People who film with a phone while walking want steady pictures without a camera bag. We sell accessories through large electronics chains, which reopen the price every year, and need a three-axis phone gimbal with a small table tripod. One hand must hold it, aim, zoom and shoot. It packs down for a bag, where nothing may swing about. Switched on, it must keep the phone steady while the handle leans as a walking hand leans it. No wires may hang outside. It is used in dry weather only.

The works cost has to start low enough to survive several rounds of price talks. Our maker moulds plastics, assembles and tests. It buys from regular suppliers of castings, pressed sheet, extrusions, machined and headed metal, sintered parts, rubber, springs, magnets, cells and populated circuit boards.

| Target | Value |
|---|---|
| Volume | 100,000 a year |
| Phones | 55 to 86 mm wide, up to 11 mm thick, up to 240 g |
| Speed of each axis | 150°/s |
| Usable turn of each axis | at least 280° |
| Handle lean, any direction, held continuously | 40° |
| Mass with tripod, without phone | at most 430 g |
| Packed, without tripod | 175 x 130 x 75 mm |
| Grip, front to back over the controls | at most 46 mm |
| Running time | 6 h |
| Table slope without tipping, heaviest phone | 8° |
| Tripod joint | 1/4-20 UNC, removable |
| Charging | USB-C, 5 V |
| Works cost | USD 36 |

# The design

**What the phone and the hand ask**

The heaviest phone weighs 0.24 × 9.81 = 2.35 N. If it sits on the motor axes, the motors hardly feel it. If it sits 20 mm off, it asks 47 mN·m all the time, so the axes must cross close to the phone. The speed is easy, as 150°/s is only 2.6 rad/s. The hard cases are a leaning handle, which puts the weight of the arms on the pan motor, and the fold, which carries arms and phone on one pin.

**Where the three axes cross**

From the handle up, the chain is pan motor, fold hinge, curved arm, tilt motor, short arm, roll motor and clamp. The arms pass to one side, so the phone can turn inside them.

The tilt axis leans 12° off square, toward the clamp. It crosses the roll axis 9.9 mm in front of the roll gap, and the phone's back lies at 14.4 mm. With the same arms and a square axis, the crossing would lie 16.6 mm further from the phone. The phone alone would then ask 2.35 × 16.6 = 39 mN·m more of tilt, whose motor is rated at 21. As laid out, I estimate at most 14 mN·m. The pan axis leans 10° from the handle toward the thumb face.

**Motors without gears or counterweight**

A geared motor would be smaller, but its play would show in the picture, and the speed doesn't need it. Direct drive costs only 2.6 × 0.047 = 0.12 V of back-voltage in pan. Windings of 2.25 Ω take 2.9 V at 1.3 A, which one 3.7 V cell can drive until it runs low.

Nothing balances the tilt motor, 76 mm out from the pan axis. I estimate 47 mN·m on pan with its axis level. A counterweight 40 mm out would weigh 47/(9.81 × 0.04) = 120 g and break the mass limit. Doubling the pan motor's stack from 7 to 14 mm adds only 21 g of stator and magnets. It gives 38 mN·m steadily and 61 at peak. The short motor's 21 mN·m would hold the axis only to 27° off upright, so pan gets the long one. Tilt and roll share the short one, with 39 mN·m at peak.

**One joint, used three times**

Each motor turns on two 6 x 10 x 3 flanged bearings in one through bore of a die-cast aluminium base. A wave washer under a circlip preloads them, so nobody sets them by feel. The ball rows are 7.6 mm apart in tilt and roll and 14.6 mm in pan. Folding by hand takes about 9.4 N at the tilt motor, on a lever of 118 mm to the middle of the pan bearings. That is 1.1 N·m, or 1.1/0.0146 = 75 N on each.

A tooth and a rib stop each axis at 330° in pan and 340° in the others. At the parked end a moulded finger clicks over a pip, at an estimated 0.2 N·m. No motor can overcome that, so the user parks the arms by hand, and the controller stays 15° short.

**Wires through the shafts**

Slip rings would allow endless turning, but 280° doesn't call for it, and three sets would eat into USD 36. Plain looms run through hollow steel shafts instead. The 4.8 mm bore passes a finished six-way plug edgewise, as it is 3.45 x 1.3 mm that way. Supply and ground are doubled as far as the last motor. Three motors at peak would draw 3.9 A, so the controller limits the rail to 3 A, and two can peak together.

**A fold that stays open**

Short arm, clamp, phone and curved arm come to about 0.38 kg at 0.1 m, or 0.37 N·m. A plain friction hinge on one pair of faces of 3.6 mm mean radius would need 0.37/(0.15 × 0.0036) = 685 N, and a hand knob can be left loose. Two sintered steel face cams do it with 130 to 190 N from four disc springs. Their ramps rise 0.5 mm in 10° (0.175 rad) and press the arm onto its stop, open and folded. Without friction that gives 0.37 N·m at the stop and 0.54 at the crest. With friction I expect it to let go near 0.8.

The pin is a shoulder screw, so its length sets the springs. The wires pass it in a groove of the arm's knuckle.

**Holding the phone**

A screw clamp is slow, so two sprung jaws close on the phone. Each slides on two rods and travels 21.5 mm. The springs, at 0.31 N/mm each, give 4 N a jaw when shut and 17 N when open. The lips then stand 88.2 mm apart. A pinion to centre the phone would add pieces and cost. The user centres it by eye instead, and the roll motor can steadily hold an error of 21/2.35 = 9 mm.

**Cell, board and hand in one grip**

The 18650 cell weighs 46 g. A second one would bring 390 g to 436 g, so there is one. Cell and main board end to end would lengthen the handle by their 44 mm of overlap, and the packed length would pass 175 mm. So the board lies in front of the cell, and the trigger's fins reach past the cell to a switch on the board's back. The price is depth: 41 mm from trigger to joystick.

**Making 100,000**

At this volume moulds pay. Handle, pan base, cap, arms, clamp housing and tripod are PA6-GF30, which is stiff and comes out coloured. Aluminium with the same walls would weigh about twice as much and need finishing, against both mass and price. Both arms are channels with crossed ribs. The snap covers are PC-ABS, because their hooks must bend. Shafts are turned 42CrMo4 with ground journals. Hinge pin and tripod stud are headed, with rolled threads. Deep moulded faces have draft, and side cores form the flanks and cross holes.

**The tripod**

Three legs shut into a round grip 28 mm across. Open, the feet stand 113 mm from the axis, so the tipping edge is 56 mm out. Two squeezed polyurethane washers hold each leg where it is put. The steel stud enters a brass socket trapped between the handle shells.

**Order of assembly, and getting back in**

Motors and boards are built and tested aside. Each loom drops through its shaft before the motor is screwed into its link from behind. The clamp is closed and joins the short arm. The handle is filled from behind: buttons, light guide, socket, main board, pan base, cell, and the rear cover with its trigger. Joystick cap and zoom slider are pushed on from outside. Then come the pan cap, curved arm and hinge pin, the short arm, the last two covers and the tripod.

Three screws open the handle to change the cell. Covers prise off, and the hinge trims and back pad peel off their screws. Bearings are bonded, so a worn motor is changed whole.

**Check against the brief**

- Volume: suited by moulded, cast, headed and sintered pieces. Mould cavities and assembly time for 100,000 a year have yet to be worked out.
- Phones: met for width and thickness. The shut vees are 50.8 mm apart, the open lips 88.2 mm, and the lips stand 11.2 mm over the back pad. Missed for room: a cased phone of 164 x 81 x 11 mm clears the curved arm by an estimated 0.4 mm at 35° of tilt, and a larger one, up to 86 mm wide, can touch it within the 40° of lean. Before release, longer arms must carry the tilt motor further out, and pan needs a stronger motor for them, as at 40° of lean the present arms already take 47 × sin 50° = 36 of its 38 mN·m.
- Speed: met on voltage. Pan takes 0.8 × 2.25 + 0.12 = 1.9 V, and a nearly empty cell gives 3 V.
- Turn: met with the clamp empty, 315° in pan and 325° in tilt and roll after the 15° margin, against 280°. With a long phone it is missed, as the phone's corners can reach the curved arm when tilt and roll combine. The arms must clear it before release, unless the buyer agrees to less there. The model still has the present arms and pan motor, so the changes for room and turn aren't in it yet.
- Lean: to be tested. 38 of 47 mN·m holds the pan axis to 54°, which is 44° of handle in the worst direction, toward the thumb face. At 40°, a phone 1 mm off centre takes the last 2 mN·m, so the stronger pan motor must cover that too. Any lean is held briefly, with 61 mN·m.
- Mass: to be tested; the budget is 390 g.
- Packed size: to be tested; estimated at 155 x 114 x 65 mm. The catches' hold in a shaken bag must be tested too.
- Grip: met, 19.9 + 21 = 41 mm of 46. One-handed use has to be tried.
- Running time: to be tested. 3.7 × 2.2/1.3 W = 6.3 h, with little in hand. If it falls short, a 2600 mAh 18650 must go in.
- Table slope: to be tested; estimated at 11°.
- Tripod joint and charging: met, by a 1/4-20 stud and socket, and a USB-C socket for 5 V.
- Cost: not costed. Shared motor pieces, plain looms, coloured mouldings and jaws without a pinion serve it, but prices and labour must be summed against USD 36 before release.

Weak spots, still open:

- At its stop the fold relies on friction for any margin over 0.37 N·m. Stiffer disc springs or steeper ramps must add some.
- An 11 mm case with square edges has only 0.1 mm of lip over it, so lips and jaw travel must grow.
- The curved arm's first resonance, estimated near 16 Hz, must be kept out of the control loop by a notch filter or a stiffer arm. Until then, steady pictures aren't shown.
- With the arm open, the end of the wire groove shows between the hinge cheeks. No wire hangs out, but a lip must cover it.
- The joints have only overlapping lips against dust, and nothing against rain, which dry use doesn't ask for.

design.py (build123d, millimetres) builds the pieces and their assembly, and ends with product, the parts list, where each made piece names the folder of its shop programs. Its other words: bodies: what moves as one, the first standing still; joins: how the copies of a body hold; joints: a tree, each at 0 in the pose drawn; after: joints that move first; holds_by: the pair that keeps a setting, or hand, or load; lifted: off the floor for this move; stops: copies that meet at the end of a range; followers: pushed along until they touch; springs: their two ends; cables: drawn only; order: each copy with the way it comes from, and how far; show: about six seconds of the product at work; limbs: a latch, tab or flap that bends as part of its piece; yearly: how many are made in a year; spec: the ratings, loads, sizes and flows of such a product; turn: leaves its place by turning; drives: what moves each axis; tools: tool points with their payload. Part 1 of 3:

FILE: design.py
"""One, a folding three-axis phone gimbal, on its table tripod."""

import functools
import math

from build123d import *


CUT, KEEP = Mode.SUBTRACT, Mode.INTERSECT
DRAFT = 0.75
WALL = 1.8
PLAY = 0.1  # between mouldings
CRUSH = 0.09  # across moulded crush ribs
SMALL_SCREW, SMALL_PILOT, SMALL_CLEAR, SMALL_BOSS = 1.7, 1.35, 1.9, 3.6
SHELL_SCREW, SHELL_PILOT, SHELL_CLEAR, SHELL_BOSS = 2.2, 1.75, 2.4, 4.6

# Axes
PAN_X, PAN_Z, PAN_LEAN = 3.3, 161, 10
HINGE_X, HINGE_Z = 39.5, 16.5  # from the pan motor
TILT_SLANT = 12  # the tilt axis, off square to the two others
ARM_REACH, ARM_DROP = 82.5, 20  # the hinge from the tilt motor, across and along its axis
SHORT_REACH, SHORT_DROP = 78, 6.7  # the tilt motor from the roll motor
PAN_POSE, TILT_POSE, ROLL_POSE, TRIPOD_POSE = -1, -3, 28, -7
PAN_RANGE, FOLD, TILT_RANGE, ROLL_RANGE = (-15, 315), 120, (-157, 183), (-188, 152)
FOLDED = {"pan": PAN_RANGE[0], "tilt": TILT_RANGE[1], "roll": ROLL_RANGE[1]}  # each axis clicks into its catch at this end of its travel

# Motor drums. In all three, z runs from the gap between the links toward the stator's cover.
DRUM_R, DRUM_H, GAP = 18, 15.6, 0.2
RIM, COVER_T = 1.1, 1.2
SEAT_Z = DRUM_H - COVER_T
LIP_R, LIP_H, CUP_R = 16.7, 1, 15.8  # the overlap at the gap
LEDGE_Z, DECK_Z, DECK_TOP, BOARD_Z, BOARD_T = 7.4, 8.6, 10.1, 11.7, 0.8
BOARD_R, BOARD_FLAT, BOARD_HOLE = 15, 13.6, 4.8
MOUNT_R, MOUNT_ANGLES, MOUNT_SCREW, MOUNT_BOSS = 11.5, (60, 180, 300), 1.6, 3.4
LEAD_ANGLE, LEAD_R = 240, 13.2  # where the phase leads come up
STOP_ANGLE, STOP_SPAN, STOP_R, STOP_Z, TOOTH_TOP = 120, 8, 14.3, 2.7, 4.5
CATCH_R, CATCH_T, CATCH_W, CATCH_TIP, CATCH_ROOT, CATCH_ROOM = 16.15, 1.4, 4.2, 1.4, 10.3, 1.2  # the storage catch
CATCH_LIFT, CATCH_RAMP, CATCH_PAST, PIP_TOP = 0.45, 33, 7, 2.4
ROOT_X, ROOT_R, ROOT_FLARE = 9, 11, 2.4
HOOK_Y, HOOK_W, BARB, BARB_RAMP = 15.2, 4, 0.6, 58
STATOR_D, STATOR_BORE, STACK, SLOTS, POLES = 22.5, 12, (-1.6, 5.4), 12, 14
PAN_LONGER = 7  # the pan motor has twice the stack, and reaches so much further into the handle
YOKE_D, YOKE_BORE, YOKE, AIR_GAP = 27.5, 25.9, (-4.4, 5.9), 0.3
HUB_END, HUB_BACK, HUB_TOP, HUB_PILOT, HUB_FLAT = -7, -5.6, -3.3, 11, 4.9
HUB_SCREW, HUB_CLEAR, HUB_SCREW_R = 2, 2.2, 8
BASE_R, BASE_FLAT, BASE_Z, BASE_RECESS, BASE_SHOULDER = 13.5, 9.5, 6.8, 12.6, 14.2
BEARING_BORE, BEARING_D, BEARING_W, FLANGE_D, BEARING_FLANGE = 6, 10, 3, 11.2, 0.6  # MF106ZZ
BEARING_SEAT, JOURNAL = BEARING_D + 0.02, BEARING_BORE - 0.01  # the outer rings are bonded; the inner ones slide on the ground journal
BEARINGS = (-3, 7.6)  # their outer faces
SLEEVE = (BEARINGS[0] + BEARING_FLANGE, BEARINGS[1] - BEARING_FLANGE)
SHAFT_SEAT, SHAFT_COLLAR, SHAFT_BORE, SHAFT_MOUTH, SHAFT_START, SHAFT_END = 7, 8, 4.8, 0.2, -7.6, 10.1
WAVE_FITTED, MAGNET_D, MAGNET_T = 0.4, 12, 1
CLIP_T, CLIP_GROOVE, CLIP_GROOVE_W = 0.7, 5.7, 0.8  # DIN 471 for a shaft of 6
CLIP_TOP = BEARINGS[1] + WAVE_FITTED + CLIP_T
PLUG_PITCH, SOCKET_L, SOCKET_H = 1.2, 4.5, 1.5  # Molex Pico-EZmate
BUS_PINS, CELL_PINS = ("GND", "VRAIL", "VRAIL", "GND", "SDA", "SCL"), ("VCELL", "GND", "VCELL", "GND", "NTC")  # from pin 1, on every board
SENSOR_PINS = BUS_PINS[2:]
ARM_SOCKET, SHAFT_SOCKET, PHASE_SOCKET = (10, 0, 0), (9.5, 120, 180), (8.2, LEAD_ANGLE, 0)  # radius, angle, turn

# Pan cap and fold hinge
LUG_W, LUG_BLEND, FORK_W = 21.4, 28, 10.4
CHEEK_R, OVAL_RUN, OVAL_ANGLE = 8.3, 5, 40
TRIM_R, TRIM_SUNK, TRIM_T = 7.1, 0.4, 1.2
KNUCKLE_R, POCKET_R, HINGE_PIN = 6.6, 6.9, 4
PIN_HEAD, PIN_HEAD_H, PIN_KEY, PIN_KEY_DEPTH, PIN_THREAD, PIN_THREAD_L, PIN_NECK = 8, 1.2, 2, 1.4, 3, 2.8, (2.3, 0.8)
NUT_SEAT, NUT_AF, NUT_T = 7.3, 5.5, 2.4
PLATE_AF, PLATE_T, PLATE_FLOOR, PLATE_PLAY = 9.2, 1.5, 3.1, 0.15
LOBE_R, LOBE_H, LOBE_RAMP, DETENT_TURN = (2.7, 4.5), 0.5, 10, 7  # a ramp's arc, and the turn that climbs it from either stop
DETENT_LIFT = LOBE_H * DETENT_TURN / LOBE_RAMP
DISCS, DISC_D, DISC_T, DISCS_FITTED = 4, 10, 0.4, 2.25
DISC_SEAT = PLATE_FLOOR + 2 * (PLATE_T + LOBE_H) - DETENT_LIFT
PIN_SEAT = DISC_SEAT + DISCS_FITTED
GROOVE_W, GROOVE_R, GROOVE_MOUTH = 3.1, 3.3, 3.4  # the wires' way round the pin
GROOVE_BACK, GROOVE_BEND = 4.8, 3  # its floor lies so far under the pin when the arm is folded, after a bend of this radius
LID_NECK = 26  # where the lid narrows between the cheeks

# Curved arm
ARM_W, ARM_BLEND, ARM_EDGE = 17.6, 14, 1.2
ARM_FLAT, ARM_BENDS = 12, ((50, 15.5), (170, 41))  # its back: flat, then arcs (radius, to the angle)
BELLY_R, BELLY_AT = 96, (13, -92.6)
ARM_COVER_END, ARM_PEG, PEG_D = 77.6, (60, 4.7), 1.9
NIB_Z, NIB_W, NIB_T, NIB_H = 5.5, 6, 1.8, 3.6  # the short arm lies under this mark when it is parked
ARM_WALL, ARM_BRACES, WIRE_WAY = 2.4, ((20.5, 33), (33, 45.5), (45.5, 58), (61.5, 69)), 1
BADGE_R, BADGE_H, DIMPLE_R, DIMPLES = 10.7, 0.7, 9.1, 28
RIDGES, RIDGE_PITCH, RIDGE_RUN = 5, 2.2, (41, 57)

# Short arm
BAR_W, BAR_BLEND, BAR_T, BAR_FLAT, BAR_SLOPE = 17, 20, 10.8, 26, 7
CUP_H, CUP_FOOT, CUP_EDGE, BAR_COVER_END, BAR_PEG = 11.7, 16.9, 4, 62.5, (53.5, 4.4)
POST_X, POST_T, POST_W, POST_TOP = 22, 1.1, 3, -2.2  # the clamp lies square to this mark when it is parked
WIRE_HOLE_R, CUP_SCREW_Z, SUNK_HEAD, BAR_BRACES = 12, -11.5, 4.5, ((20.5, 36), (36, 51.5))
TOOTH_SET_IN = 0.2  # the tilt rotor's tooth leans, so it stands further in, to pass the catch finger

# Clamp
RING_R, CLAMP_L, CLAMP_W, CLAMP_CORNER, CLAMP_EDGE = 17.2, 47.6, 35, 4.5, 1.2
CLAMP_Z, CLAMP_FLOOR, PLATE_Z, CLAMP_TOP, END_WALL, PAD_T = 4.4, 7, 11.6, 13.2, 2.6, 1.2
PHONE_Z, PHONE_T = CLAMP_TOP + PAD_T, 11  # the back of the phone, and the thickest that the jaws take
ROD_D, ROD_HEAD, ROD_HEAD_H, ROD_Z, ROD_Y, ROD_GRIP = 2, 4.4, 1.2, 9.3, (11.2, -7.3), 5
ROD_FLATS, RAIL_W, RAIL_H = 2.8, 0.8, 1.2  # across the flats of a rod's head, and the rails beside them
ROD_END = END_WALL + 0.6 - CLAMP_L  # from the jaw's face
SPRING_D, SPRING_WIRE, SPRING_FREE, SPRING_COILS = 3.2, 0.4, 46.5, 38
SPRING_L = -END_WALL - ROD_END - ROD_HEAD_H
JAW_W, JAW_T, JAW_TOP, JAW_TRAVEL, JAW_PAD_W = 27, 7, 27, 21.5, 23.5
SENSOR_Z, SENSOR_L, SENSOR_W, SENSOR_SCREW, SENSOR_SOCKET, SENSOR_HOLE = 9.5, 41, 9.4, 18, 10.5, 4.4

# Handle: height, half width, back, front, fullness of front and back, widest line
HANDLE_Z, FOOT_EDGE = 42, 2.5
HANDLE = [
    (HANDLE_Z, 13.6, -13.6, 13.6, 2, 2.2, 0),
    (46, 14.7, -14.7, 14.7, 2, 2.25, 0),
    (51, 15.4, -15.4, 15.4, 2, 2.25, 0),
    (58, 15.8, -15.8, 15.8, 2, 2.25, 0),
    (70, 16.5, -16.4, 16.6, 2, 2.25, 0),
    (84, 17.1, -16.9, 17.2, 2, 2.25, 0),
    (98, 17.6, -17.3, 17.7, 2, 2.25, 0),
    (111, 18, -17.7, 18, 2, 2.25, 0),
    (122, 18.2, -18.2, 18.2, 2.05, 2.25, 0),
    (131, 18.3, -19, 18.4, 2.15, 2.25, 0),
    (138, 18.3, -19.4, 18.7, 2.35, 2.25, 0),
    (143, 18.3, -19.1, 19, 2.45, 2.25, 0.2),
    (147, 18.2, -18.2, 19.2, 2.15, 2.25, 0.6),
    (151, 18.1, -17.2, 19.6, 2, 2.15, 1.3),
    (156, 18, -16, 20.4, 2, 2, 2.2),
    (161, 18, -15, 21.4, 2, 2, 3.2),
    (166, 18, -14.1, 22.3, 2, 2, 4.1),
]
SIDE_WALL, SEAM_X, SEAM_GAP, EAR_X, EAR_Z, NECK_GAP = 2, -5, 0.15, 2, 152, 0.5
STICK_Z, STICK_W, STICK_TOP, STICK_PIVOT, STICK_TILT = 128.2, 13.6, 21, 13, 8
BUTTON_Y, BUTTON_Z, BUTTON_W, BUTTON_SEAT, BUTTON_TOP = 7.1, 114, 6.8, 12, 18.5
LAMPS = [(0, 138.6)] + [(side * 11.2, STICK_Z + step * 5.4) for side in (-1, 1) for step in (-1, 0, 1)]
PORT_Z, PORT_MOUTH, ZOOM_Z, ZOOM_X, ZOOM_TRAVEL = 131.5, -17.6, 128, 4.1, 1.5
ZOOM_STEM, ZOOM_PLAY, ZOOM_BODY = 3.7, 0.3, (7.9, 11.5)
TRIGGER_Z, TRIGGER_SIZE, TRIGGER_SEAT, TRIGGER_TOP = 135.2, (12, 8), -15.4, 19.9
MAIN_X, MAIN_T, MAIN_ENDS, MAIN_HALF, MAIN_TAB = 6, 1.2, (84, 144), 13, 14.8
MAIN_SCREWS = [(side * 9.5, 104) for side in (-1, 1)]
BUS_SOCKET, CELL_SOCKET = (0, 140.7), (-9.6, 117)
SWITCH_H, SWITCH_BODY, SWITCH_TRAVEL, KEY_PAD = 3.8, 3, 0.25, 0.7  # C&K PTS647
CELL_X, CELL_Z, CELL_D, CELL_L = -4.3, 58.9, 18.6, 69  # 18650 with protection
BAY_D, END_PAD_T = 19.1, 1.4  # the bay takes cells to 19 x 70
FRONT_RIBS, REAR_RIBS = (64, 77), (70, 84, 98, 111)
FOOT_SCREW_Z, FOOT_JOINT_X, SHELL_SCREW_L = 55, 5, 13
TAB_X, TAB_Y, TAB_Z, TAB_W, PAN_BASE_R = 3, 10.2, 141.2, 6, 15.6  # the pan base
PAN_BASE_Z = HUB_BACK - PAN_LONGER - WALL
SHELF_Y, SHELF_W, SHELF_Z = 4, 1.6, 145  # what it stands on
SOCKET_AF, SOCKET_NECK, SOCKET_LENGTH, FLOOR_T = 11, 8.6, 8, 2
UNC_D, UNC_PITCH = 6.35, 1.27  # 1/4-20 UNC tripod thread

# Tripod
TRIPOD_R, TRIPOD_Z, WASHER_T = 14, 28.5, 1
TRIPOD_TOP = HANDLE_Z - WASHER_T
PIVOT_R, PIVOT_Z, LEG_SLOPE = 8.5, 31.5, 14.5
LEG_ROOT, LEG_L, LEG_EDGE, LEG_LUG, LEG_PIN, LEG_PIN_L = 3.3, 116, -1.3, 4.4, 2, 16
DAMPER_D, DAMPER_T, DAMPER_FITTED = 6, 1.2, 0.95
LEG_SLOT = LEG_LUG + 2 * DAMPER_FITTED
LEG_RIBS, FOOT_X, FOOT_D, FOOT_T = (12, 36, 60, 84), 108, 6, 1.5
HUB_SEAM = PIVOT_Z - LEG_PIN / 2
HUB_PEG_R, HUB_PEG_D = 9, 2
STUD_Z, STUD_HEAD, STUD_HEAD_H, STUD_KNURL, STUD_SEAT, STUD_OUT = 29.1, 8.6, 2, 6.45, 6.4, 5


def sin(degrees):
    return math.sin(math.radians(degrees))


def cos(degrees):
    return math.cos(math.radians(degrees))


def tan(degrees):
    return math.tan(math.radians(degrees))


def polar(radius, angle):
    return radius * cos(angle), radius * sin(angle)


# Frames: each link on the one before it
ON_X = Location(Plane.YZ)  # z along +x; x and y along y and z
ON_Y = Rot(-90, 0, 0)  # z along +y
FLIP = Rot(180, 0, 0)
NECK = Pos(PAN_X, 0, PAN_Z) * Rot(0, PAN_LEAN, 0)
PAN = NECK * Rot(0, 0, PAN_POSE)
PIVOT_IN_CAP, PIVOT_IN_ARM = Pos(HINGE_X, 0, HINGE_Z), Pos(ARM_REACH, 0, -ARM_DROP)
ARM_TURN = 90 + TILT_SLANT
ARM_IN_CAP = PIVOT_IN_CAP * Rot(0, ARM_TURN, 0) * PIVOT_IN_ARM.inverse()
ARM = PAN * ARM_IN_CAP
CUP_IN_SHORT = Pos(SHORT_REACH, 0, SHORT_DROP) * Rot(0, 90 - TILT_SLANT, 0) * Rot(0, 0, 180)
TILT_ROTOR = ARM * Rot(0, 0, TILT_POSE)
SHORT = TILT_ROTOR * CUP_IN_SHORT.inverse()
ROLL_ROTOR = SHORT * Rot(0, 0, ROLL_POSE)
ROTOR_IN_CLAMP = FLIP * Rot(0, 0, 90)
CLAMP = ROLL_ROTOR * ROTOR_IN_CLAMP.inverse()
PLATE_IN_ARM = PIVOT_IN_ARM * Pos(0, PLATE_FLOOR, 0) * ON_Y
PLATE_IN_CAP = PIVOT_IN_CAP * Pos(0, DISC_SEAT, 0) * ON_Y * Rot(0, 0, ARM_TURN - FOLD / 2) * FLIP
TRIPOD = Rot(0, 0, TRIPOD_POSE)
LEG_IN_HUB = Pos(PIVOT_R, 0, PIVOT_Z) * Rot(0, LEG_SLOPE, 0)
FOOT_IN_LEG = LEG_IN_HUB.inverse() * Pos(PIVOT_R + FOOT_X * cos(LEG_SLOPE), 0, FOOT_T)
TAB_SCREWS = [(side * TAB_Y, TAB_Z) for side in (1, -1)]
SHELL_SCREWS = [*[(y, z, TAB_X - 2.5) for y, z in TAB_SCREWS], (0, FOOT_SCREW_Z, FOOT_JOINT_X - 5.5)]  # y, z, x of the head


# ---------------------------------------------------------------- sketches and features


def outline(*corners):
    """A flat face through corners (x, y) or (x, y, radius)."""
    with BuildSketch() as flat:
        Polygon(*[corner[:2] for corner in corners], align=None)
        for x, y, *radius in corners:
            if radius:
                fillet(flat.vertices().sort_by_distance((x, y, 0))[0], radius[0])
    return flat.sketch


def patch(x0, x1, y0, y1, radius=0):
    with BuildSketch() as flat, Locations(((x0 + x1) / 2, (y0 + y1) / 2)):
        RectangleRounded(abs(x1 - x0), abs(y1 - y0), radius) if radius else Rectangle(abs(x1 - x0), abs(y1 - y0))
    return flat.sketch


def pad(width, height, radius=0, at=(0, 0)):
    return patch(at[0] - width / 2, at[0] + width / 2, at[1] - height / 2, at[1] + height / 2, radius)


def disc(radius, at=(0, 0), flat=None, toward=180):
    """A circle, with a flat at that distance from its centre if one is given."""
    with BuildSketch() as face:
        with Locations(at):
            Circle(radius)
        if flat:
            with Locations(polar(flat + radius, toward)):
                Rectangle(2 * radius, 2 * radius, rotation=toward, mode=CUT)
    return face.sketch


def hexagon(across_flats):
    with BuildSketch() as flat:
        RegularPolygon(across_flats / 2, 6, major_radius=False)
    return flat.sketch


def prism(sketch, z0, z1, taper=0):
    """The sketch from z0 to z1; with a taper it narrows toward z1."""
    way = (0, 0, math.copysign(1, z1 - z0))
    with BuildPart() as solid:
        extrude(Pos(0, 0, z0) * sketch.face(), abs(z1 - z0), dir=way)
        if taper:
            draft([f for f in solid.faces() if abs(f.normal_at().Z) < 0.5], Plane((0, 0, z0), z_dir=way), taper)
    return solid.part


def block(x0, x1, y0, y1, z0, z1, taper=0):
    return prism(patch(x0, x1, y0, y1), z0, z1, taper)


def across(sketch, y0, y1):
    """A side view (x, z), from y0 to y1."""
    return Plane.XZ * prism(sketch, -y0, -y1)


def turned(*corners, arc=360):
    """A body of revolution about z through corners (r, z)."""
    with BuildPart() as solid:
        revolve(Plane.XZ * outline(*corners), Axis.Z, arc)
    return solid.part


def tube(outside, inside, z0, z1):
    return turned((inside / 2, z0), (outside / 2, z0), (outside / 2, z1), (inside / 2, z1))


def rod(diameter, z0, z1, at=(0, 0)):
    return Pos(*at) * tube(diameter, 0, z0, z1)


def post(diameter, z0, z1, at=(0, 0)):
    """A drafted boss or core pin that has this diameter at its tip, z1."""
    return Pos(*at) * turned((0, z0), (diameter / 2 + abs(z1 - z0) * tan(DRAFT), z0), (diameter / 2, z1), (0, z1))


def pilot(diameter, mouth, floor, at=(0, 0)):
    """A hole with a lead-in."""
    way, r = math.copysign(1, floor - mouth), diameter / 2
    return Pos(*at) * turned((0, mouth - way * 0.2), (r + 0.25, mouth - way * 0.2), (r + 0.25, mouth), (r, mouth + way * 0.3), (r, floor), (0, floor))


def peg_hole(mouth, floor, at):
    """A hexagon whose flats crush the round peg."""
    return prism(Pos(*at) * hexagon(PEG_D - CRUSH), mouth + 0.1, floor) + pilot(PEG_D - 0.2, mouth, floor, at)


def ribbed_socket(side, mouth, floor):
    """For a square lever, with a crush rib in the middle of each side."""
    with BuildSketch() as socket:
        Rectangle(side + 2 * PLAY, side + 2 * PLAY)
        with PolarLocations((side - CRUSH + 1) / 2, 4):
            Rectangle(1, side / 3, mode=CUT)
    return prism(socket.sketch, mouth, floor)


def keyhole(width, blend, length, inset=0.0):
    """The plan of a link: a motor drum that flows into an arm along x."""
    r, half, flare = DRUM_R - inset, width / 2 - inset, blend + inset
    reach, share = math.sqrt((r + flare) ** 2 - (half + flare) ** 2), r / (r + flare)
    x, y = reach * share, (half + flare) * share
    with BuildSketch() as plan:
        with BuildLine():
            ThreePointArc((x, y), (-r, 0), (x, -y))
            TangentArc((reach, -half), (x, -y), tangent=(-1, 0))
            Polyline((reach, -half), (length, -half), (length, half), (reach, half))
            TangentArc((reach, half), (x, y), tangent=(-1, 0))
        make_face()
    return plan.sketch


def side_edges(solid, facing):
    """The edges between a link's side walls and its faces that look up (1) or down (-1)."""
    ends = [f for f in solid.faces() if f.normal_at().Z * facing > 0.3]
    walls = [f for f in solid.faces() if abs(f.normal_at().Z) < 0.01 and f.normal_at().X < 0.99]
    return [e for f in ends for e in f.edges() if any(e.is_same(other) for wall in walls for other in wall.edges())]


def braces(bays, width, wall, top, bottom):
    """Crossed ribs from wall to wall, which keep an open arm from twisting."""
    ribs, span = [], width - 2 * wall
    for x0, x1 in bays:
        length, angle = math.hypot(x1 - x0, span), math.degrees(math.atan2(span, x1 - x0))
        ribs += [Pos((x0 + x1) / 2, 0) * Rot(0, 0, side * angle) * prism(pad(length + 1, 0.55 * wall), top, bottom, -0.55) for side in (1, -1)]
    return ribs


# ---------------------------------------------------------------- what the three motor joints share


def catch_finger():
    """The storage catch. It hangs in the drum's wall; the rotor side's pip bends it aside with 10 N, which takes 0.2 N m."""
    face, back, half, ramp = CATCH_R - 0.08, CATCH_R + CATCH_T, CATCH_W / 2, 0.65
    flat = half - ramp / tan(CATCH_RAMP)
    return prism(outline((face, -flat), (face + ramp, -half), (back, -half), (back, half), (face + ramp, half), (face, flat)), CATCH_ROOT + 0.1, CATCH_TIP, 0.55)


def catch_box(margin, z0, z1, taper):
    """So far round the finger."""
    return block(CATCH_R - margin, CATCH_R + CATCH_T + margin, -CATCH_W / 2 - margin, CATCH_W / 2 + margin, z0, z1, taper)


def catch_housing(floor):
    return catch_box(2 * CATCH_ROOM, floor, CATCH_ROOT + CATCH_ROOM, DRAFT)


def root_blend(under):
    """Between a drum and the underside of its arm, which lies at that height. It is full enough to cover the catch's pocket."""
    return Pos(ROOT_X, 0) * turned((0, GAP), (ROOT_R, GAP), (ROOT_R + 0.1, under - ROOT_FLARE), (ROOT_R + ROOT_FLARE / 2, under + ARM_EDGE), (0, under + ARM_EDGE))


def catch_pip(turn, floor):
    """On a rotor side. It lies just past the finger when the joint, turned so far, meets its stop."""
    crest, ramp = CATCH_R + CATCH_LIFT, 0.6
    half = 0.2 + ramp / tan(CATCH_RAMP)
    plan = outline((STOP_R + 0.1, -half - 0.3), (crest - ramp, -half), (crest, -0.2), (crest, 0.2), (crest - ramp, half), (STOP_R + 0.1, half + 0.3))
    return Rot(0, 0, CATCH_PAST - turn) * prism(plan, PIP_TOP, floor, -0.55)


@functools.cache
def stator_room():
    """What a drum leaves free for the motor, its screws, its leads, the cover's hooks and the catch."""
    inner = DRUM_R - 1.6
    with BuildPart() as room:
        add(turned((0, -1), (DRUM_R - 1, -1), (DRUM_R - 1, LIP_H + GAP), (DRUM_R - 1.1, STOP_Z), (inner, STOP_Z + 0.5), (inner - 0.1, LEDGE_Z), (0, LEDGE_Z)))
        add(Rot(0, 0, STOP_ANGLE - STOP_SPAN / 2) * turned((STOP_R + 0.1, STOP_Z), (inner + 0.8, STOP_Z), (inner + 0.8, DECK_Z), (STOP_R, DECK_Z), arc=STOP_SPAN), mode=CUT)
        add(prism(disc(BASE_R + 0.3, flat=BASE_FLAT + 0.3, toward=LEAD_ANGLE), LEDGE_Z - 0.1, DECK_Z, 10))
        add(rod(MAGNET_D + 1.2, LEDGE_Z, DECK_TOP + 0.1))
        for angle in MOUNT_ANGLES:
            add(rod(MOUNT_SCREW + 0.2, LEDGE_Z, BOARD_Z + 0.1, polar(MOUNT_R, angle)))
            add(post(MOUNT_BOSS + 2 * PLAY, DECK_Z - 0.1, DECK_TOP, polar(MOUNT_R, angle)))
        for side in (1, -1):
            add(block(-HOOK_W / 2 - 0.3, HOOK_W / 2 + 0.3, side * (BASE_R - 0.8), side * (HOOK_Y + 0.05), LEDGE_Z - 0.1, DECK_TOP + 0.1))
        add(Rot(0, 0, LEAD_ANGLE) * prism(pad(3.4, 4.6, 1, (LEAD_R - 0.2, 0)), LEDGE_Z - 0.1, DECK_TOP + 0.1))
        add(catch_box(CATCH_ROOM, -1, CATCH_ROOT, 0.55))
        add(catch_finger(), mode=CUT)
    return room.part


def board_room(width, blend, length):
    """The pocket under a drum's cover, round the bosses of the motor board."""
    with BuildPart() as room:
        add(prism(keyhole(width, blend, length, WALL - 0.1), DRUM_H + 1, DECK_TOP, DRAFT))
        for angle in MOUNT_ANGLES:
            add(Pos(*polar(MOUNT_R, angle)) * turned((0, DECK_TOP - 1), (3, DECK_TOP - 1), (2.9, DECK_TOP + 0.7), (2, BOARD_Z), (0, BOARD_Z)), mode=CUT)
    return room.part


def drum_core():
    """What the core of a drum's mould takes: all under the middle of the deck, the catch's pocket and the sockets of the motor's bosses."""
    return rod(2 * DRUM_R - 1.4, -5, (DECK_Z + DECK_TOP) / 2) + catch_box(1.4 * CATCH_ROOM, -5, CATCH_ROOT + 0.5, 0) + [rod(MOUNT_BOSS + 1, DECK_Z, DECK_TOP + 0.5, polar(MOUNT_R, angle)) for angle in MOUNT_ANGLES]


def drum_wall():
    """The wall between a drum's motor and the wire channel of its arm."""
    return post(2 * DRUM_R, -45, DECK_TOP)


def hooks():
    """Two snap hooks under a cover. They catch under the drum's ledge, on a ramp that lets go when the cover is prised up."""
    tip = LEDGE_Z - 1.8
    with BuildPart() as hook:
        add(across(outline((HOOK_Y - 1.2, SEAT_Z + 0.3), (HOOK_Y - 1, tip), (HOOK_Y - 0.3, tip), (HOOK_Y + BARB, LEDGE_Z - 0.6), (HOOK_Y + BARB, LEDGE_Z - BARB / tan(BARB_RAMP)), (HOOK_Y, LEDGE_Z), (HOOK_Y, SEAT_Z + 0.3)), -HOOK_W, HOOK_W))
        add(block(0, 2 * DRUM_R, -HOOK_W / 2 - 0.1, HOOK_W / 2 + 0.1, DRUM_H, 0, DRAFT), mode=KEEP)
    return [Rot(0, 0, side * 90) * hook.part for side in (1, -1)]


def tooth_span(travel):
    """Of the rotor side's stop: what the joint's travel and the rib in the drum leave of a turn."""
    return 360 - STOP_SPAN - (travel[1] - travel[0])


def tooth_start(travel, pose):
    return STOP_ANGLE + STOP_SPAN / 2 - travel[0] - pose


def hub_pilot(play=0.0):
    return disc(HUB_PILOT / 2 + play, flat=HUB_FLAT + play)


HUB_SCREWS = [(0, HUB_SCREW_R), (0, -HUB_SCREW_R)]


def base_flange():
    with BuildPart() as flange:
        add(prism(disc(BASE_R, flat=BASE_FLAT, toward=LEAD_ANGLE), BASE_Z, DECK_Z, 1.5))
        add(turned((0, STACK[1]), (BASE_SHOULDER / 2 - 0.1, STACK[1]), (BASE_SHOULDER / 2, BASE_Z - 0.35), (BASE_SHOULDER / 2 + 0.35, BASE_Z), (0, BASE_Z)))
        for angle in MOUNT_ANGLES:
            add(post(MOUNT_BOSS, DECK_Z - 0.1, DECK_TOP, polar(MOUNT_R, angle)))
        add(turned((0, SLEEVE[1]), (FLANGE_D / 2 + 0.1, SLEEVE[1]), (BASE_RECESS / 2, DECK_Z), (0, DECK_Z)), mode=CUT)
    return flange.part


def make_motor_base(longer=0):
    """Carries the stator outside and both bearings in one bore; three tapped bosses locate it in its link."""
    seat, end = STATOR_BORE / 2 - 0.015, SLEEVE[0] - longer
    with BuildPart() as base:
        add(base_flange())
        add(turned((0, end), (seat - 0.2, end), (seat, end + 0.2), (seat, STACK[1]), (0, STACK[1])))
        add(turned((0, end), (BEARING_SEAT / 2 + 0.2, end), (BEARING_SEAT / 2, end + 0.2), (BEARING_SEAT / 2, DECK_Z), (0, DECK_Z)), mode=CUT)
        with PolarLocations(MOUNT_R, len(MOUNT_ANGLES), MOUNT_ANGLES[0]):
            Hole(MOUNT_SCREW / 2)
    return base.part


def make_pan_motor_base():
    return make_motor_base(PAN_LONGER)


def hub_casting():
    step = YOKE_BORE / 2 - 0.04
    with BuildPart() as hub:
        add(turned((0, HUB_BACK), (YOKE_D / 2, HUB_BACK), (YOKE_D / 2 - 0.05, YOKE[0]), (step, YOKE[0]), (step, HUB_TOP - 0.3), (step - 0.3, HUB_TOP), (0, HUB_TOP)))
        add(prism(hub_pilot(), HUB_BACK, HUB_END, 2))
    return hub.part


def make_rotor_hub():
    """Joins magnet ring and shaft. A pilot with a flat centres and clocks it in its link, which is screwed to it from behind."""
    with BuildPart() as hub:
        add(hub_casting())
        Hole(SHAFT_SEAT / 2)
        with Locations(*HUB_SCREWS):
            Hole(HUB_SCREW / 2)
    return hub.part


def shaft_steps(longer):
    """From the journal's shoulder to the collar's end."""
    seat = SHAFT_SEAT / 2 + 0.015
    steps = [(JOURNAL / 2, BEARINGS[0]), (seat - 0.1, BEARINGS[0]), (seat, BEARINGS[0] - 0.3), (seat, HUB_END), (SHAFT_COLLAR / 2, HUB_END), (SHAFT_COLLAR / 2, SHAFT_START)]
    return [(r, z - longer) for r, z in steps]


def make_motor_shaft(longer=0):
    """A loom passes its bore with the plug on. Its seat in the hub is knurled."""
    r, start = SHAFT_BORE / 2, SHAFT_START - longer
    bore = [(r + SHAFT_MOUTH, start), (r, start + SHAFT_MOUTH), (r, SHAFT_END - SHAFT_MOUTH), (r + SHAFT_MOUTH, SHAFT_END)]
    with BuildPart() as shaft:
        add(turned((JOURNAL / 2 - 0.2, SHAFT_END), (JOURNAL / 2, SHAFT_END - 0.3), *shaft_steps(longer), *bore))
        add(tube(SHAFT_SEAT, CLIP_GROOVE, CLIP_TOP - CLIP_GROOVE_W, CLIP_TOP), mode=CUT)
    return shaft.part


def make_pan_shaft():
    return make_motor_shaft(PAN_LONGER)


def make_motor_board():
    """Bridge, controller and Hall sensors of one axis."""
    with BuildPart() as board:
        with BuildSketch():
            Circle(BOARD_R)
            Rectangle(2 * BOARD_R + 2, 2 * BOARD_FLAT, mode=KEEP)
            add(Rot(0, 0, LEAD_ANGLE) * patch(LEAD_R - 1.2, BOARD_R + 3, -2.5, 2.5, 1), mode=CUT)
            Circle(BOARD_HOLE / 2, mode=CUT)
            with PolarLocations(MOUNT_R, len(MOUNT_ANGLES), MOUNT_ANGLES[0]):
                Circle(MOUNT_SCREW / 2 + 0.1, mode=CUT)
        extrude(amount=BOARD_T)
    return board.part


# ---------------------------------------------------------------- pan cap and hinge


def oval(radius):
    """The shape of the hinge's cheeks and trims, round the pin and toward the cap."""
    with BuildSketch() as flat, Locations(polar(-OVAL_RUN / 2, OVAL_ANGLE)):
        SlotCenterToCenter(OVAL_RUN, 2 * radius, rotation=OVAL_ANGLE)
    return flat.sketch


def fork_pocket(radius):
    """Round toward the lip, square toward the cap."""
    return outline((-radius, -radius, 1), (radius, -radius, radius - 0.05), (radius + 0.25, 20), (-radius - 0.25, 20))


def lid_plan(inset):
    with BuildSketch() as plan:
        add(keyhole(LUG_W, LUG_BLEND, LID_NECK + RIM - inset + 1, inset))
        add(patch(0, HINGE_X - POCKET_R - 0.2, -FORK_W / 2 + inset - RIM, FORK_W / 2 - inset + RIM))
        add(patch(LID_NECK + RIM - inset, 50, FORK_W / 2 - inset + RIM, 20), mode=CUT)
        add(patch(LID_NECK + RIM - inset, 50, -FORK_W / 2 + inset - RIM, -20), mode=CUT)
    return plan.sketch


def cap_side():
    low = Vector(HINGE_X, HINGE_Z) + Vector(polar(-OVAL_RUN, OVAL_ANGLE))
    rise = 16
    foot = low + Vector(polar(CHEEK_R, rise - 90))
    with BuildSketch() as side:
        add(outline((-DRUM_R - 1, GAP), (foot.X - (foot.Y - GAP) / tan(rise), GAP), (foot.X, foot.Y), (low.X, DRUM_H), (-DRUM_R - 1, DRUM_H)))
        add(Pos(HINGE_X, HINGE_Z) * oval(CHEEK_R))
    return side.sketch


def plate_guide():
    """The right cheek's hexagon, and the bore that leads to it."""
    bore = (PLATE_AF + PLATE_PLAY) / cos(30) + 0.2
    return PLATE_IN_CAP * (prism(hexagon(PLATE_AF + PLATE_PLAY), -1, PLATE_T + 0.3) + post(bore, -LUG_W / 2, 0))


def make_pan_cap():
    with BuildPart() as cap:
        add(prism(keyhole(LUG_W, LUG_BLEND, HINGE_X + 12), -1, 30))
        add(across(cap_side(), -DRUM_R - 1, DRUM_R + 1), mode=KEEP)
        # the fork; the arm opens against the lip that is left
        fork = block(0, 2 * HINGE_X, -FORK_W / 2, FORK_W / 2, HINGE_Z - POCKET_R - 0.1, 40, -0.55)
        add(fork & PIVOT_IN_CAP * across(fork_pocket(POCKET_R), -LUG_W, LUG_W), mode=CUT)
        add(fork & block(DRUM_R, HINGE_X, -LUG_W, LUG_W, SEAT_Z, 30), mode=CUT)
        add(fork & ARM_IN_CAP * across(arm_side(0) & patch(ARM_REACH - 12, ARM_REACH + 3, -ARM_DROP, 0), -LUG_W, LUG_W), mode=CUT)
        add(block(0, 2 * HINGE_X, -FORK_W / 2, FORK_W / 2, HINGE_Z + CHEEK_R - 1.5, 30, -20), mode=CUT)
        # seat of the lid, room of the board, core of the lug and way of the wires
        add(prism(lid_plan(RIM), SEAT_Z, DRUM_H + 0.3), mode=CUT)
        add(board_room(LUG_W, LUG_BLEND, LID_NECK) & block(-20, LID_NECK - 0.8, -20, 20, 0, DRUM_H), mode=CUT)
        core_end = HINGE_X - POCKET_R - 1.6
        floor = across(outline((DRUM_R - 4, 1.8), (core_end + 1, 6), (core_end + 1, 20), (DRUM_R - 4, 20)), -12, 12)
        add((block(10, LID_NECK - 1, -LUG_W / 2 + WALL + 0.1, LUG_W / 2 - WALL - 0.1, DRUM_H, 0, DRAFT) & floor) - drum_wall(), mode=CUT)
        add(block(LID_NECK - 3, core_end, -FORK_W / 2 + 0.5, FORK_W / 2 - 0.5, DRUM_H, 0, DRAFT) & floor, mode=CUT)
        add(block(core_end - 1, HINGE_X - POCKET_R + 1, -2.2, 2.2, DRUM_H, HINGE_Z - 5.4, DRAFT), mode=CUT)
        add(catch_housing(1))
        add(stator_room(), mode=CUT)
        # trims, pin and captive nut; one cheek keys the sliding detent plate and holds its springs
        for side in (1, -1):
            add(PIVOT_IN_CAP * across(oval(TRIM_R + PLAY), side * (LUG_W / 2 - TRIM_SUNK), side * LUG_W), mode=CUT)
        add(PIVOT_IN_CAP * across(disc(HINGE_PIN / 2 + 0.05), -LUG_W, LUG_W), mode=CUT)
        add(plate_guide(), mode=CUT)
        add(PIVOT_IN_CAP * across(hexagon(NUT_AF + 2 * PLAY), -NUT_SEAT, -LUG_W), mode=CUT)
    return cap.part


def make_pan_lid():
    with BuildPart() as lid:
        add(prism(lid_plan(RIM + PLAY), SEAT_Z, DRUM_H))
        add(hooks())
    return lid.part


def make_hinge_trim():
    """A bright bevel round a flat face."""
    with BuildPart() as trim:
        add(prism(Rot(0, 0, -OVAL_ANGLE) * Pos(*polar(OVAL_RUN / 2, OVAL_ANGLE)) * oval(TRIM_R), 0, TRIM_T))
        chamfer(trim.edges().group_by(Axis.Z)[-1], 0.6)
        add(prism(Rot(0, 0, -OVAL_ANGLE) * Pos(*polar(OVAL_RUN / 2, OVAL_ANGLE)) * oval(TRIM_R - 1.2), TRIM_T, TRIM_T - 0.2, 30), mode=CUT)
    return trim.part


PIN_SHANK = PIN_SEAT + NUT_SEAT


def make_hinge_pin():
    """A shoulder screw. Its shoulder is drawn tight on the nut, so its length alone sets the springs."""
    r, tip, (neck, neck_l) = PIN_THREAD / 2, -PIN_SHANK - PIN_THREAD_L, PIN_NECK
    with BuildPart() as pin:
        add(turned((0, PIN_HEAD_H), (PIN_HEAD / 2, PIN_HEAD_H, 0.3), (PIN_HEAD / 2, 0), (HINGE_PIN / 2, 0), (HINGE_PIN / 2, -PIN_SHANK), (r, -PIN_SHANK), (r, tip + 0.3), (r - 0.3, tip), (0, tip)))
        add(tube(HINGE_PIN, neck, -PIN_SHANK - neck_l, -PIN_SHANK), mode=CUT)
        add(prism(hexagon(PIN_KEY), PIN_HEAD_H, PIN_HEAD_H - PIN_KEY_DEPTH), mode=CUT)
    return pin.part


def make_detent_plate():
    """A face cam; two work on each other, greased. Their ramps press the arm onto its stop, open and folded, and let go at 0.8 N m."""
    crest = FOLD / 2 - DETENT_TURN
    fans = [Pos(0, 0, z) * outline(polar(1.5, -half), polar(PLATE_AF, -half), polar(PLATE_AF, half), polar(1.5, half)) for z, half in ((PLATE_T, crest / 2 + LOBE_RAMP), (PLATE_T + LOBE_H, crest / 2))]
    with BuildPart() as lobe:
        loft(fans, ruled=True)
        add(tube(2 * LOBE_R[1], 2 * LOBE_R[0], 0, 2 * PLATE_T), mode=KEEP)
    with BuildPart() as plate:
        extrude(hexagon(PLATE_AF), PLATE_T)
        with PolarLocations(0, 2):
            add(lobe.part)
        Hole(HINGE_PIN / 2 + 0.05)
    return plate.part


# ---------------------------------------------------------------- curved arm


def arm_side(under):
    """All that lies so far under the curved arm's back, seen from the side."""
    with BuildSketch() as side:
        with BuildLine():
            end, turn = Vector(ARM_FLAT, DRUM_H - under), 0
            Line((-30, end.Y), end)
            for radius, angle in ARM_BENDS:
                end, turn = JernArc(end, polar(1, -turn), radius - under, turn - angle) @ 1, angle
            Polyline(end, (end.X, -60), (-30, -60), (-30, DRUM_H - under))
        make_face()
    return side.sketch


def arm_layer(top, bottom):
    return across(arm_side(top) - arm_side(bottom), -DRUM_R - 1, DRUM_R + 1)


def belly(above=0.0):
    x, z = BELLY_AT
    return across(disc(BELLY_R + above, BELLY_AT) + patch(-40, x, z, z + BELLY_R + above), -DRUM_R - 2, DRUM_R + 2)


TONGUE = (-FORK_W / 2, FORK_W / 2 - PLAY)  # the springs press it on the left cheek


def cheek_room(y0, y1):
    return PIVOT_IN_ARM * across(disc(CHEEK_R + 0.4) + Rot(0, 0, ARM_TURN - FOLD) * oval(CHEEK_R), y0, y1)


def wire_groove():
    """Leads the wires round the hinge pin, inside the knuckle. It runs on behind the pin, so that they lie free over the fork's floor at every angle of the fold."""
    lean, half = FOLD - ARM_TURN, GROOVE_W / 2
    bend, run_out = [(x, -(GROOVE_BACK + x * sin(lean)) / cos(lean)) for x in (GROOVE_R - 0.15, -7)]
    groove = outline((-5.6, GROOVE_MOUTH), (-GROOVE_R + 0.3, 0.8), (0, 0), (GROOVE_R - 0.05, 0), (*bend, GROOVE_BEND), run_out, (-7, -9), (9, -9), (9, 14), (-7, 14), (-7, GROOVE_MOUTH)) - disc(GROOVE_R)
    flanks = block(-12, 12, -half, half, 0, 15, -DRAFT) + block(-12, 12, -half, half, 0, -10, -DRAFT)
    return PIVOT_IN_ARM * (across(groove, -GROOVE_W, GROOVE_W) & flanks)


def make_curved_arm():
    with BuildPart() as arm:
        add(prism(keyhole(ARM_W, ARM_BLEND, ARM_REACH), -40, 20))
        add(across(arm_side(0), -DRUM_R - 1, DRUM_R + 1), mode=KEEP)
        add(belly(), mode=CUT)
        fillet(side_edges(arm.part, -1), ARM_EDGE)
        fillet(side_edges(arm.part, 1), RIM - 0.4)
        add(rod(2 * DRUM_R, GAP, DECK_Z))
        add(root_blend(belly_z(DRUM_R)))
        add(Pos(0, 0, NIB_Z) * prism(patch(-DRUM_R - NIB_H, -DRUM_R + 1.5, -NIB_W / 2, NIB_W / 2, 1), -NIB_T / 2, NIB_T / 2))
        # the shoulders clear the cheeks, and meet them when folded
        for y, far in zip(TONGUE, (-ARM_W, ARM_W)):
            add(cheek_room(y, far), mode=CUT)
        add(PIVOT_IN_ARM * Rot(0, FOLD - ARM_TURN, 0) * block(-14, 12, -ARM_W, ARM_W, DRUM_H - HINGE_Z + 0.15, -12), mode=CUT)
        left, right = TONGUE
        add(PIVOT_IN_ARM * ON_Y * turned((0, left), (KNUCKLE_R - 0.4, left), (KNUCKLE_R, left + 0.5), (KNUCKLE_R, right - 0.5), (KNUCKLE_R - 0.4, right), (0, right)))
        # seat of the cover, room of the board, wire channel
        add(prism(keyhole(ARM_W, ARM_BLEND, ARM_COVER_END + PLAY, RIM), -40, 20) - across(arm_side(COVER_T), -20, 20), mode=CUT)
        add(board_room(ARM_W, ARM_BLEND, 30), mode=CUT)
        channel = block(10, ARM_REACH - 14, ARM_WALL - ARM_W / 2, ARM_W / 2 - ARM_WALL, DRUM_H, -25, DRAFT) + block(60, ARM_REACH - 5.5, 1.6 - FORK_W / 2, FORK_W / 2 - 1.6, 5, GROOVE_MOUTH - ARM_DROP, DRAFT)
        peg_z = arm_peg_top()
        add(channel - belly(ARM_WALL) - drum_wall() - [prism(pad(4.6, 6, 2.2, (ARM_PEG[0], side * (ARM_PEG[1] + 0.7))), -15, peg_z, DRAFT) for side in (1, -1)], mode=CUT)
        for bay in ARM_BRACES:
            add([rib & (arm_layer(COVER_T + WIRE_WAY, 20) - belly(WALL / 2)) for rib in braces([bay], ARM_W, ARM_WALL, belly_z(bay[0]) + 9, -25)])
        add(catch_housing(belly_z(DRUM_R) + 1))
        for side in (1, -1):
            add(peg_hole(peg_z, peg_z - 3.4, (ARM_PEG[0], side * ARM_PEG[1])), mode=CUT)
        add(wire_groove(), mode=CUT)
        add(stator_room(), mode=CUT)
        # pin and detent plate
        add(PIVOT_IN_ARM * across(disc(HINGE_PIN / 2 + 0.05), -ARM_W, ARM_W), mode=CUT)
        add(plate_seat(), mode=CUT)
    return arm.part


def plate_seat():
    """Its floor end grips the detent plate; its mouth leads the plate in."""
    seat = hexagon(PLATE_AF - CRUSH)
    return PLATE_IN_ARM * (prism(seat, 0, PLATE_T) + prism(seat, PLATE_T, PLATE_T + 1, -20))


def belly_z(x):
    return BELLY_AT[1] + math.sqrt(BELLY_R**2 - (x - BELLY_AT[0]) ** 2)


def arm_peg_top():
    return belly_z(ARM_PEG[0]) + 4.9


def make_arm_cover():
    """With the raised badge and its ring of dimples on the tilt motor, and five ridges for the thumb."""
    with BuildPart() as cover:
        add(prism(keyhole(ARM_W, ARM_BLEND, ARM_COVER_END, RIM + PLAY), -40, 20))
        add(arm_layer(0, COVER_T), mode=KEEP)
        add(turned((0, DRUM_H - 0.5), (BADGE_R, DRUM_H - 0.5), (BADGE_R, DRUM_H), (BADGE_R - 0.6, DRUM_H + BADGE_H), (0, DRUM_H + BADGE_H)))
        with Locations((0, 0, DRUM_H + BADGE_H - 0.5)), PolarLocations(DIMPLE_R, DIMPLES):
            Cone(0.4, 0.6, 0.6, align=(Align.CENTER, Align.CENTER, Align.MIN), mode=CUT)
        for k in range(RIDGES):
            y = (k - (RIDGES - 1) / 2) * RIDGE_PITCH
            add(prism(patch(RIDGE_RUN[0] + abs(y) / 2, RIDGE_RUN[1] - abs(y) / 2, y - 0.5, y + 0.5, 0.45), -20, 20) & arm_layer(-0.3, 0.5))
        add(hooks())
        for side in (1, -1):
            add(peg(arm_peg_top() - 2.8, (ARM_PEG[0], side * ARM_PEG[1])) & across(arm_side(0.5), -20, 20))
    return cover.part


def peg(tip, at):
    """Presses into its boss."""
    r = PEG_D / 2
    return Pos(*at) * turned((0, tip), (r - 0.3, tip), (r, tip + 0.5), (r, tip + 12), (0, tip + 12))


# ---------------------------------------------------------------- short arm


def bar_side(under):
    """All that lies so far inside the short arm's covered face, seen from the side."""
    level, knee = DRUM_H - under, BAR_FLAT + under * tan(BAR_SLOPE / 2)
    return outline((-30, level), (knee, level, 60 + under), (90, level + (90 - knee) * tan(BAR_SLOPE)), (90, -30), (-30, -30))


def bar_peg_top():
    return SEAT_Z + (BAR_PEG[0] - BAR_FLAT) * tan(BAR_SLOPE) - 1


def leaning(sketch, level, z0, z1):
    """In the tilt cup, whose core is drawn along the arm: the sketch at that level, run from z0 to z1, narrowing toward z1."""
    centre, overrun, taper = sketch.center(), 6, 0.6
    start, end = [(z - level) / cos(TILT_SLANT) + math.copysign(overrun, z - (z0 + z1) / 2) for z in (z0, z1)]
    section = offset((Pos(-centre) * sketch).face(), abs(start) * tan(taper), kind=Kind.INTERSECTION)
    lean = Pos(centre.X, centre.Y, level) * Rot(0, -TILT_SLANT, 0)
    return (lean * prism(section, start, end, taper)) & block(-30, 30, -30, 30, z0, z1)


def tilt_tooth(floor):
    """The tilt rotor's stop; it leans with the cup's core."""
    span = tooth_span(TILT_RANGE)
    middle = tooth_start(TILT_RANGE, TILT_POSE) + span / 2 - 0.5
    level, half = (STOP_Z + TOOTH_TOP) / 2, STOP_R * tan(span / 2) - 0.14
    blade, foot = [Rot(0, 0, middle) * patch(STOP_R - TOOTH_SET_IN, outside, -half, half) for outside in (CUP_R - 0.15 - TOOTH_SET_IN, CUP_R + 0.3)]
    return (leaning(blade, level, 0, TOOTH_TOP) + leaning(foot, level, floor - 0.5, LIP_H - 0.1)) & turned((0, floor - 0.3), (CUP_R - 1.3, floor - 0.3), (CUP_R + 0.6, floor + 2.6), (CUP_R + 0.7, TOOTH_TOP), (0, TOOTH_TOP))


def make_short_arm():
    """The holes of the tilt rotor's screws are drilled and countersunk."""
    r, sunk = HUB_CLEAR / 2, CUP_SCREW_Z + SUNK_HEAD / 2
    hole = turned((0, HUB_BACK + 1), (r, HUB_BACK + 1), (r, sunk - r), (SUNK_HEAD / 2 + 0.5, CUP_SCREW_Z - 0.5), (0, CUP_SCREW_Z - 0.5))
    with BuildPart() as arm:
        add(short_arm_moulding())
        add([CUP_IN_SHORT * Pos(*at) * hole for at in HUB_SCREWS], mode=CUT)
    return arm.part

def short_arm_moulding():
    floor = WALL - 0.1 - CUP_H
    with BuildPart() as arm:
        add(prism(keyhole(BAR_W, BAR_BLEND, SHORT_REACH), -5, 30))
        add(across(bar_side(0) - bar_side(BAR_T), -DRUM_R - 1, DRUM_R + 1), mode=KEEP)
        fillet(side_edges(arm.part, -1), ARM_EDGE)
        fillet(side_edges(arm.part, 1), RIM - 0.4)
        add(CUP_IN_SHORT * block(-40, 40, -40, 40, CUP_EDGE - CUP_H + 0.5, 20), mode=CUT)
        add(rod(2 * DRUM_R, GAP, DECK_TOP))
        under = DRUM_H - BAR_T
        add(root_blend(under))
        add(prism(pad(POST_T, POST_W, 0.3, (POST_X, 0)), POST_TOP, under + 1, -DRAFT))
        # the cup of the tilt rotor
        add(CUP_IN_SHORT * turned((0, -CUP_H), (7, -CUP_H), (CUP_FOOT, 0.35 - CUP_H, CUP_EDGE), (DRUM_R, -GAP), (LIP_R, -GAP), (LIP_R, LIP_H - 0.2), (LIP_R - 0.2, LIP_H), (0, LIP_H)))
        add(CUP_IN_SHORT * catch_pip(TILT_POSE + FOLDED["tilt"], LIP_H - 0.5))
        add(CUP_IN_SHORT * (turned((0, floor), (CUP_R - 0.3, floor, CUP_EDGE - 1.2), (CUP_R, LIP_H + 2), (0, LIP_H + 2)) & leaning(disc(CUP_R + 0.05), PIP_TOP + 2, LIP_H + 2, floor - 1)), mode=CUT)
        add(CUP_IN_SHORT * tilt_tooth(floor))
        add(CUP_IN_SHORT * rotor_pedestal(floor))
        # seat of the cover, room of the board, wire channel
        add(prism(keyhole(BAR_W, BAR_BLEND, BAR_COVER_END + PLAY, RIM), 0, 30) - across(bar_side(COVER_T), -20, 20), mode=CUT)
        add(board_room(BAR_W, BAR_BLEND, 31), mode=CUT)
        channel = block(10, BAR_COVER_END - 0.6, -BAR_W / 2 + WALL - 0.1, BAR_W / 2 - WALL + 0.1, 22, 0, DRAFT)
        peg_z = bar_peg_top()
        add(channel - across(bar_side(BAR_T - WALL), -20, 20) - drum_wall() - [prism(pad(4.6, 6, 2.2, (BAR_PEG[0], side * (BAR_PEG[1] + 0.8))), 5, peg_z, DRAFT) for side in (1, -1)], mode=CUT)
        add([rib & across(bar_side(COVER_T + WIRE_WAY) - bar_side(BAR_T - WALL / 2), -20, 20) for rib in braces(BAR_BRACES, BAR_W, WALL, DRUM_H + 1, 0)])
        add(catch_housing(under + 1))
        for side in (1, -1):
            add(peg_hole(peg_z, peg_z - 4.5, (BAR_PEG[0], side * BAR_PEG[1])), mode=CUT)
        add(CUP_IN_SHORT * wire_window(), mode=CUT)
        add(stator_room(), mode=CUT)
    return arm.part


def wire_window():
    """From the tilt cup into the short arm's channel."""
    return leaning(pad(3.4, 5, 1.2, (WIRE_HOLE_R, 0)), -CUP_H, -CUP_H + WALL + 1, -CUP_H - 4.5)


def rotor_pedestal(floor):
    """Holds the tilt rotor's hub off the cup's floor; the wires leave through its gap."""
    with BuildPart() as seat:
        add(leaning(disc(HUB_PILOT / 2 + 1.5), HUB_BACK, floor - 0.5, HUB_BACK))
        for at in HUB_SCREWS:
            add(leaning(disc(HUB_CLEAR / 2 + 1.5, at), (HUB_BACK + floor) / 2, floor - 0.5, HUB_BACK))
        for angle in (45, 135, 225, 315):
            add(leaning(Rot(0, 0, angle) * patch(HUB_PILOT / 2 + 0.5, YOKE_D / 2 - 3, -0.6, 0.6), HUB_BACK, floor - 0.5, HUB_BACK))
        add(leaning(hub_pilot(0.05) + patch(0, HUB_PILOT, -2, 2), HUB_END, HUB_BACK + 0.1, floor - 1), mode=CUT)
        add(prism(hub_pilot(0.08), HUB_BACK + 0.1, HUB_END - 0.1), mode=CUT)
    return seat.part


def make_short_cover():
    with BuildPart() as cover:
        add(prism(keyhole(BAR_W, BAR_BLEND, BAR_COVER_END, RIM + PLAY), 0, 30))
        add(across(bar_side(0) - bar_side(COVER_T), -20, 20), mode=KEEP)
        add(hooks())
        for side in (1, -1):
            add(peg(bar_peg_top() - 3, (BAR_PEG[0], side * BAR_PEG[1])) & across(bar_side(0.5), -20, 20))
    return cover.part


# ---------------------------------------------------------------- clamp

JAWS = [Rot(0, 0, turn) * Pos(CLAMP_L / 2, 0, 0) for turn in (0, 180)]
ROD_STOP = ROD_END + ROD_HEAD_H + JAW_TRAVEL


def clamp_plan(inset):
    return pad(CLAMP_L - 2 * inset, CLAMP_W - 2 * inset, CLAMP_CORNER - inset)


def rod_stops(z0, z1, half=1.3):
    """The rods' heads meet these when a jaw is fully open."""
    return [jaw * block(ROD_STOP, ROD_STOP + 2, y - half, y + half, z0, z1) for jaw in JAWS for y in ROD_Y]


def rod_rails():
    """The head of each jaw's outer rod runs between two rails, which keep it in its lane beside the other jaw's rod."""
    aside = sum(ROD_Y) / 2
    rails = [pad(CLAMP_L - END_WALL, RAIL_W, at=(0, side * ROD_Y[0] + flank * aside)) for side in (1, -1) for flank in (1, -1)]
    return [prism(rail, CLAMP_FLOOR + RAIL_H, CLAMP_FLOOR - 0.5, -DRAFT) for rail in rails]


def roll_tooth():
    """The roll rotor's stop."""
    floor, outside = HUB_BACK - 0.5, CUP_R + 0.1
    section = [(STOP_R - 0.1, floor), (outside + 0.3, floor), (outside + 0.3, -1), (outside, -1), (outside - 0.1, TOOTH_TOP), (STOP_R + 0.1, TOOTH_TOP)]
    return Rot(0, 0, tooth_start(ROLL_RANGE, ROLL_POSE)) * turned(*section, arc=tooth_span(ROLL_RANGE))


def make_clamp_body():
    inside = CLAMP_L / 2 - END_WALL
    with BuildPart() as body:
        add(prism(clamp_plan(0), CLAMP_TOP, CLAMP_Z, 0.6))
        fillet(body.edges().group_by(Axis.Z)[0], CLAMP_EDGE)
        add(turned((0, CLAMP_Z + CLAMP_EDGE), (RING_R, CLAMP_Z + CLAMP_EDGE), (RING_R - 0.05, GAP), (LIP_R, GAP), (LIP_R, 0.2 - LIP_H), (LIP_R - 0.2, -LIP_H), (0, -LIP_H)))
        add(turned((0, -HUB_BACK), (CUP_R - 0.1, -HUB_BACK), (CUP_R, -LIP_H), (0, -LIP_H)), mode=CUT)
        add(ROTOR_IN_CLAMP * roll_tooth())
        add(ROTOR_IN_CLAMP * catch_pip(ROLL_POSE + FOLDED["roll"], HUB_BACK - 0.5))
        add(prism(clamp_plan(RIM), PLATE_Z, CLAMP_TOP), mode=CUT)
        add(prism(pad(2 * inside + 0.1, CLAMP_W - 2 * WALL, 2), PLATE_Z, CLAMP_FLOOR, 0.6), mode=CUT)
        add(ROTOR_IN_CLAMP * prism(hub_pilot(0.05), HUB_BACK + 1, -CLAMP_FLOOR - 1), mode=CUT)
        for side in (1, -1):
            add(rod(HUB_CLEAR, 0, PLATE_Z, (side * HUB_SCREW_R, 0)), mode=CUT)
            add(post(SMALL_BOSS, CLAMP_FLOOR - 0.5, SENSOR_Z, (side * SENSOR_SCREW, 0)))
            add(pilot(SMALL_PILOT, SENSOR_Z, CLAMP_Z + 1, (side * SENSOR_SCREW, 0)), mode=CUT)
        add(rod_rails())
        add(rod_stops(CLAMP_FLOOR - 0.5, ROD_Z - SPRING_D / 2 - 0.1, (ROD_FLATS + RAIL_W) / 2))
        for jaw in JAWS:
            for y in ROD_Y:
                r = ROD_D / 2 + PLAY
                add(jaw * ON_X * prism(outline((y - r, ROD_Z - r, r - 0.1), (y + r, ROD_Z - r, r - 0.1), (y + r + 0.08, CLAMP_TOP + 1), (y - r - 0.08, CLAMP_TOP + 1)), -END_WALL - 1, 1), mode=CUT)
    return body.part


PLATE_SCREW_Z = SENSOR_Z + BOARD_T + 0.8


def make_back_plate():
    """Closes the clamp; its tongues shut the rods' slots, and its two screws also hold the sensor board."""
    with BuildPart() as plate:
        add(prism(clamp_plan(RIM + PLAY), PLATE_Z, CLAMP_TOP))
        add(prism(patch(-SENSOR_SCREW + 3.2, SENSOR_SCREW - 3.2, -SENSOR_W / 2, SENSOR_W / 2, 1), PLATE_Z, SENSOR_Z + BOARD_T + SOCKET_H + 0.3), mode=CUT)
        for jaw in JAWS:
            for y in ROD_Y:
                add(jaw * block(-END_WALL, -0.1, y - ROD_D / 2, y + ROD_D / 2, ROD_Z + ROD_D / 2 + PLAY, CLAMP_TOP))
        add(rod_stops(ROD_Z + SPRING_D / 2 + 0.1, PLATE_Z + 0.5))
        for side in (1, -1):
            at = (side * SENSOR_SCREW, 0)
            add(post(5.6, PLATE_Z + 0.5, SENSOR_Z + BOARD_T, at))
            add(post(3.5, CLAMP_TOP + 0.5, PLATE_SCREW_Z, at), mode=CUT)
            add(rod(SMALL_CLEAR, SENSOR_Z, CLAMP_TOP, at), mode=CUT)
    return plate.part


BACK_PAD = (CLAMP_L - 2, CLAMP_W - 3, CLAMP_CORNER - 1)


def make_back_pad():
    with BuildPart() as rubber:
        with BuildSketch():
            RectangleRounded(*BACK_PAD)
        extrude(amount=PAD_T)
    return rubber.part


LIP_Z = PHONE_Z + PHONE_T + 0.2
PAD_SEAT = [(2.8, CLAMP_TOP + 0.3), (3.2, PHONE_Z + 7.4), (0.8, LIP_Z + 0.6)]
PAD_FACE = [(-1.2, LIP_Z + 0.8), (-1.2, LIP_Z), (1.6, PHONE_Z + 5), (0.9, CLAMP_TOP + 0.4)]


def jaw_front():
    """What lies in front of a jaw's face, seen from the side."""
    return outline((-9, -5), (0, -5), (0, CLAMP_TOP), *PAD_SEAT, (0.8, 35), (-9, 35))
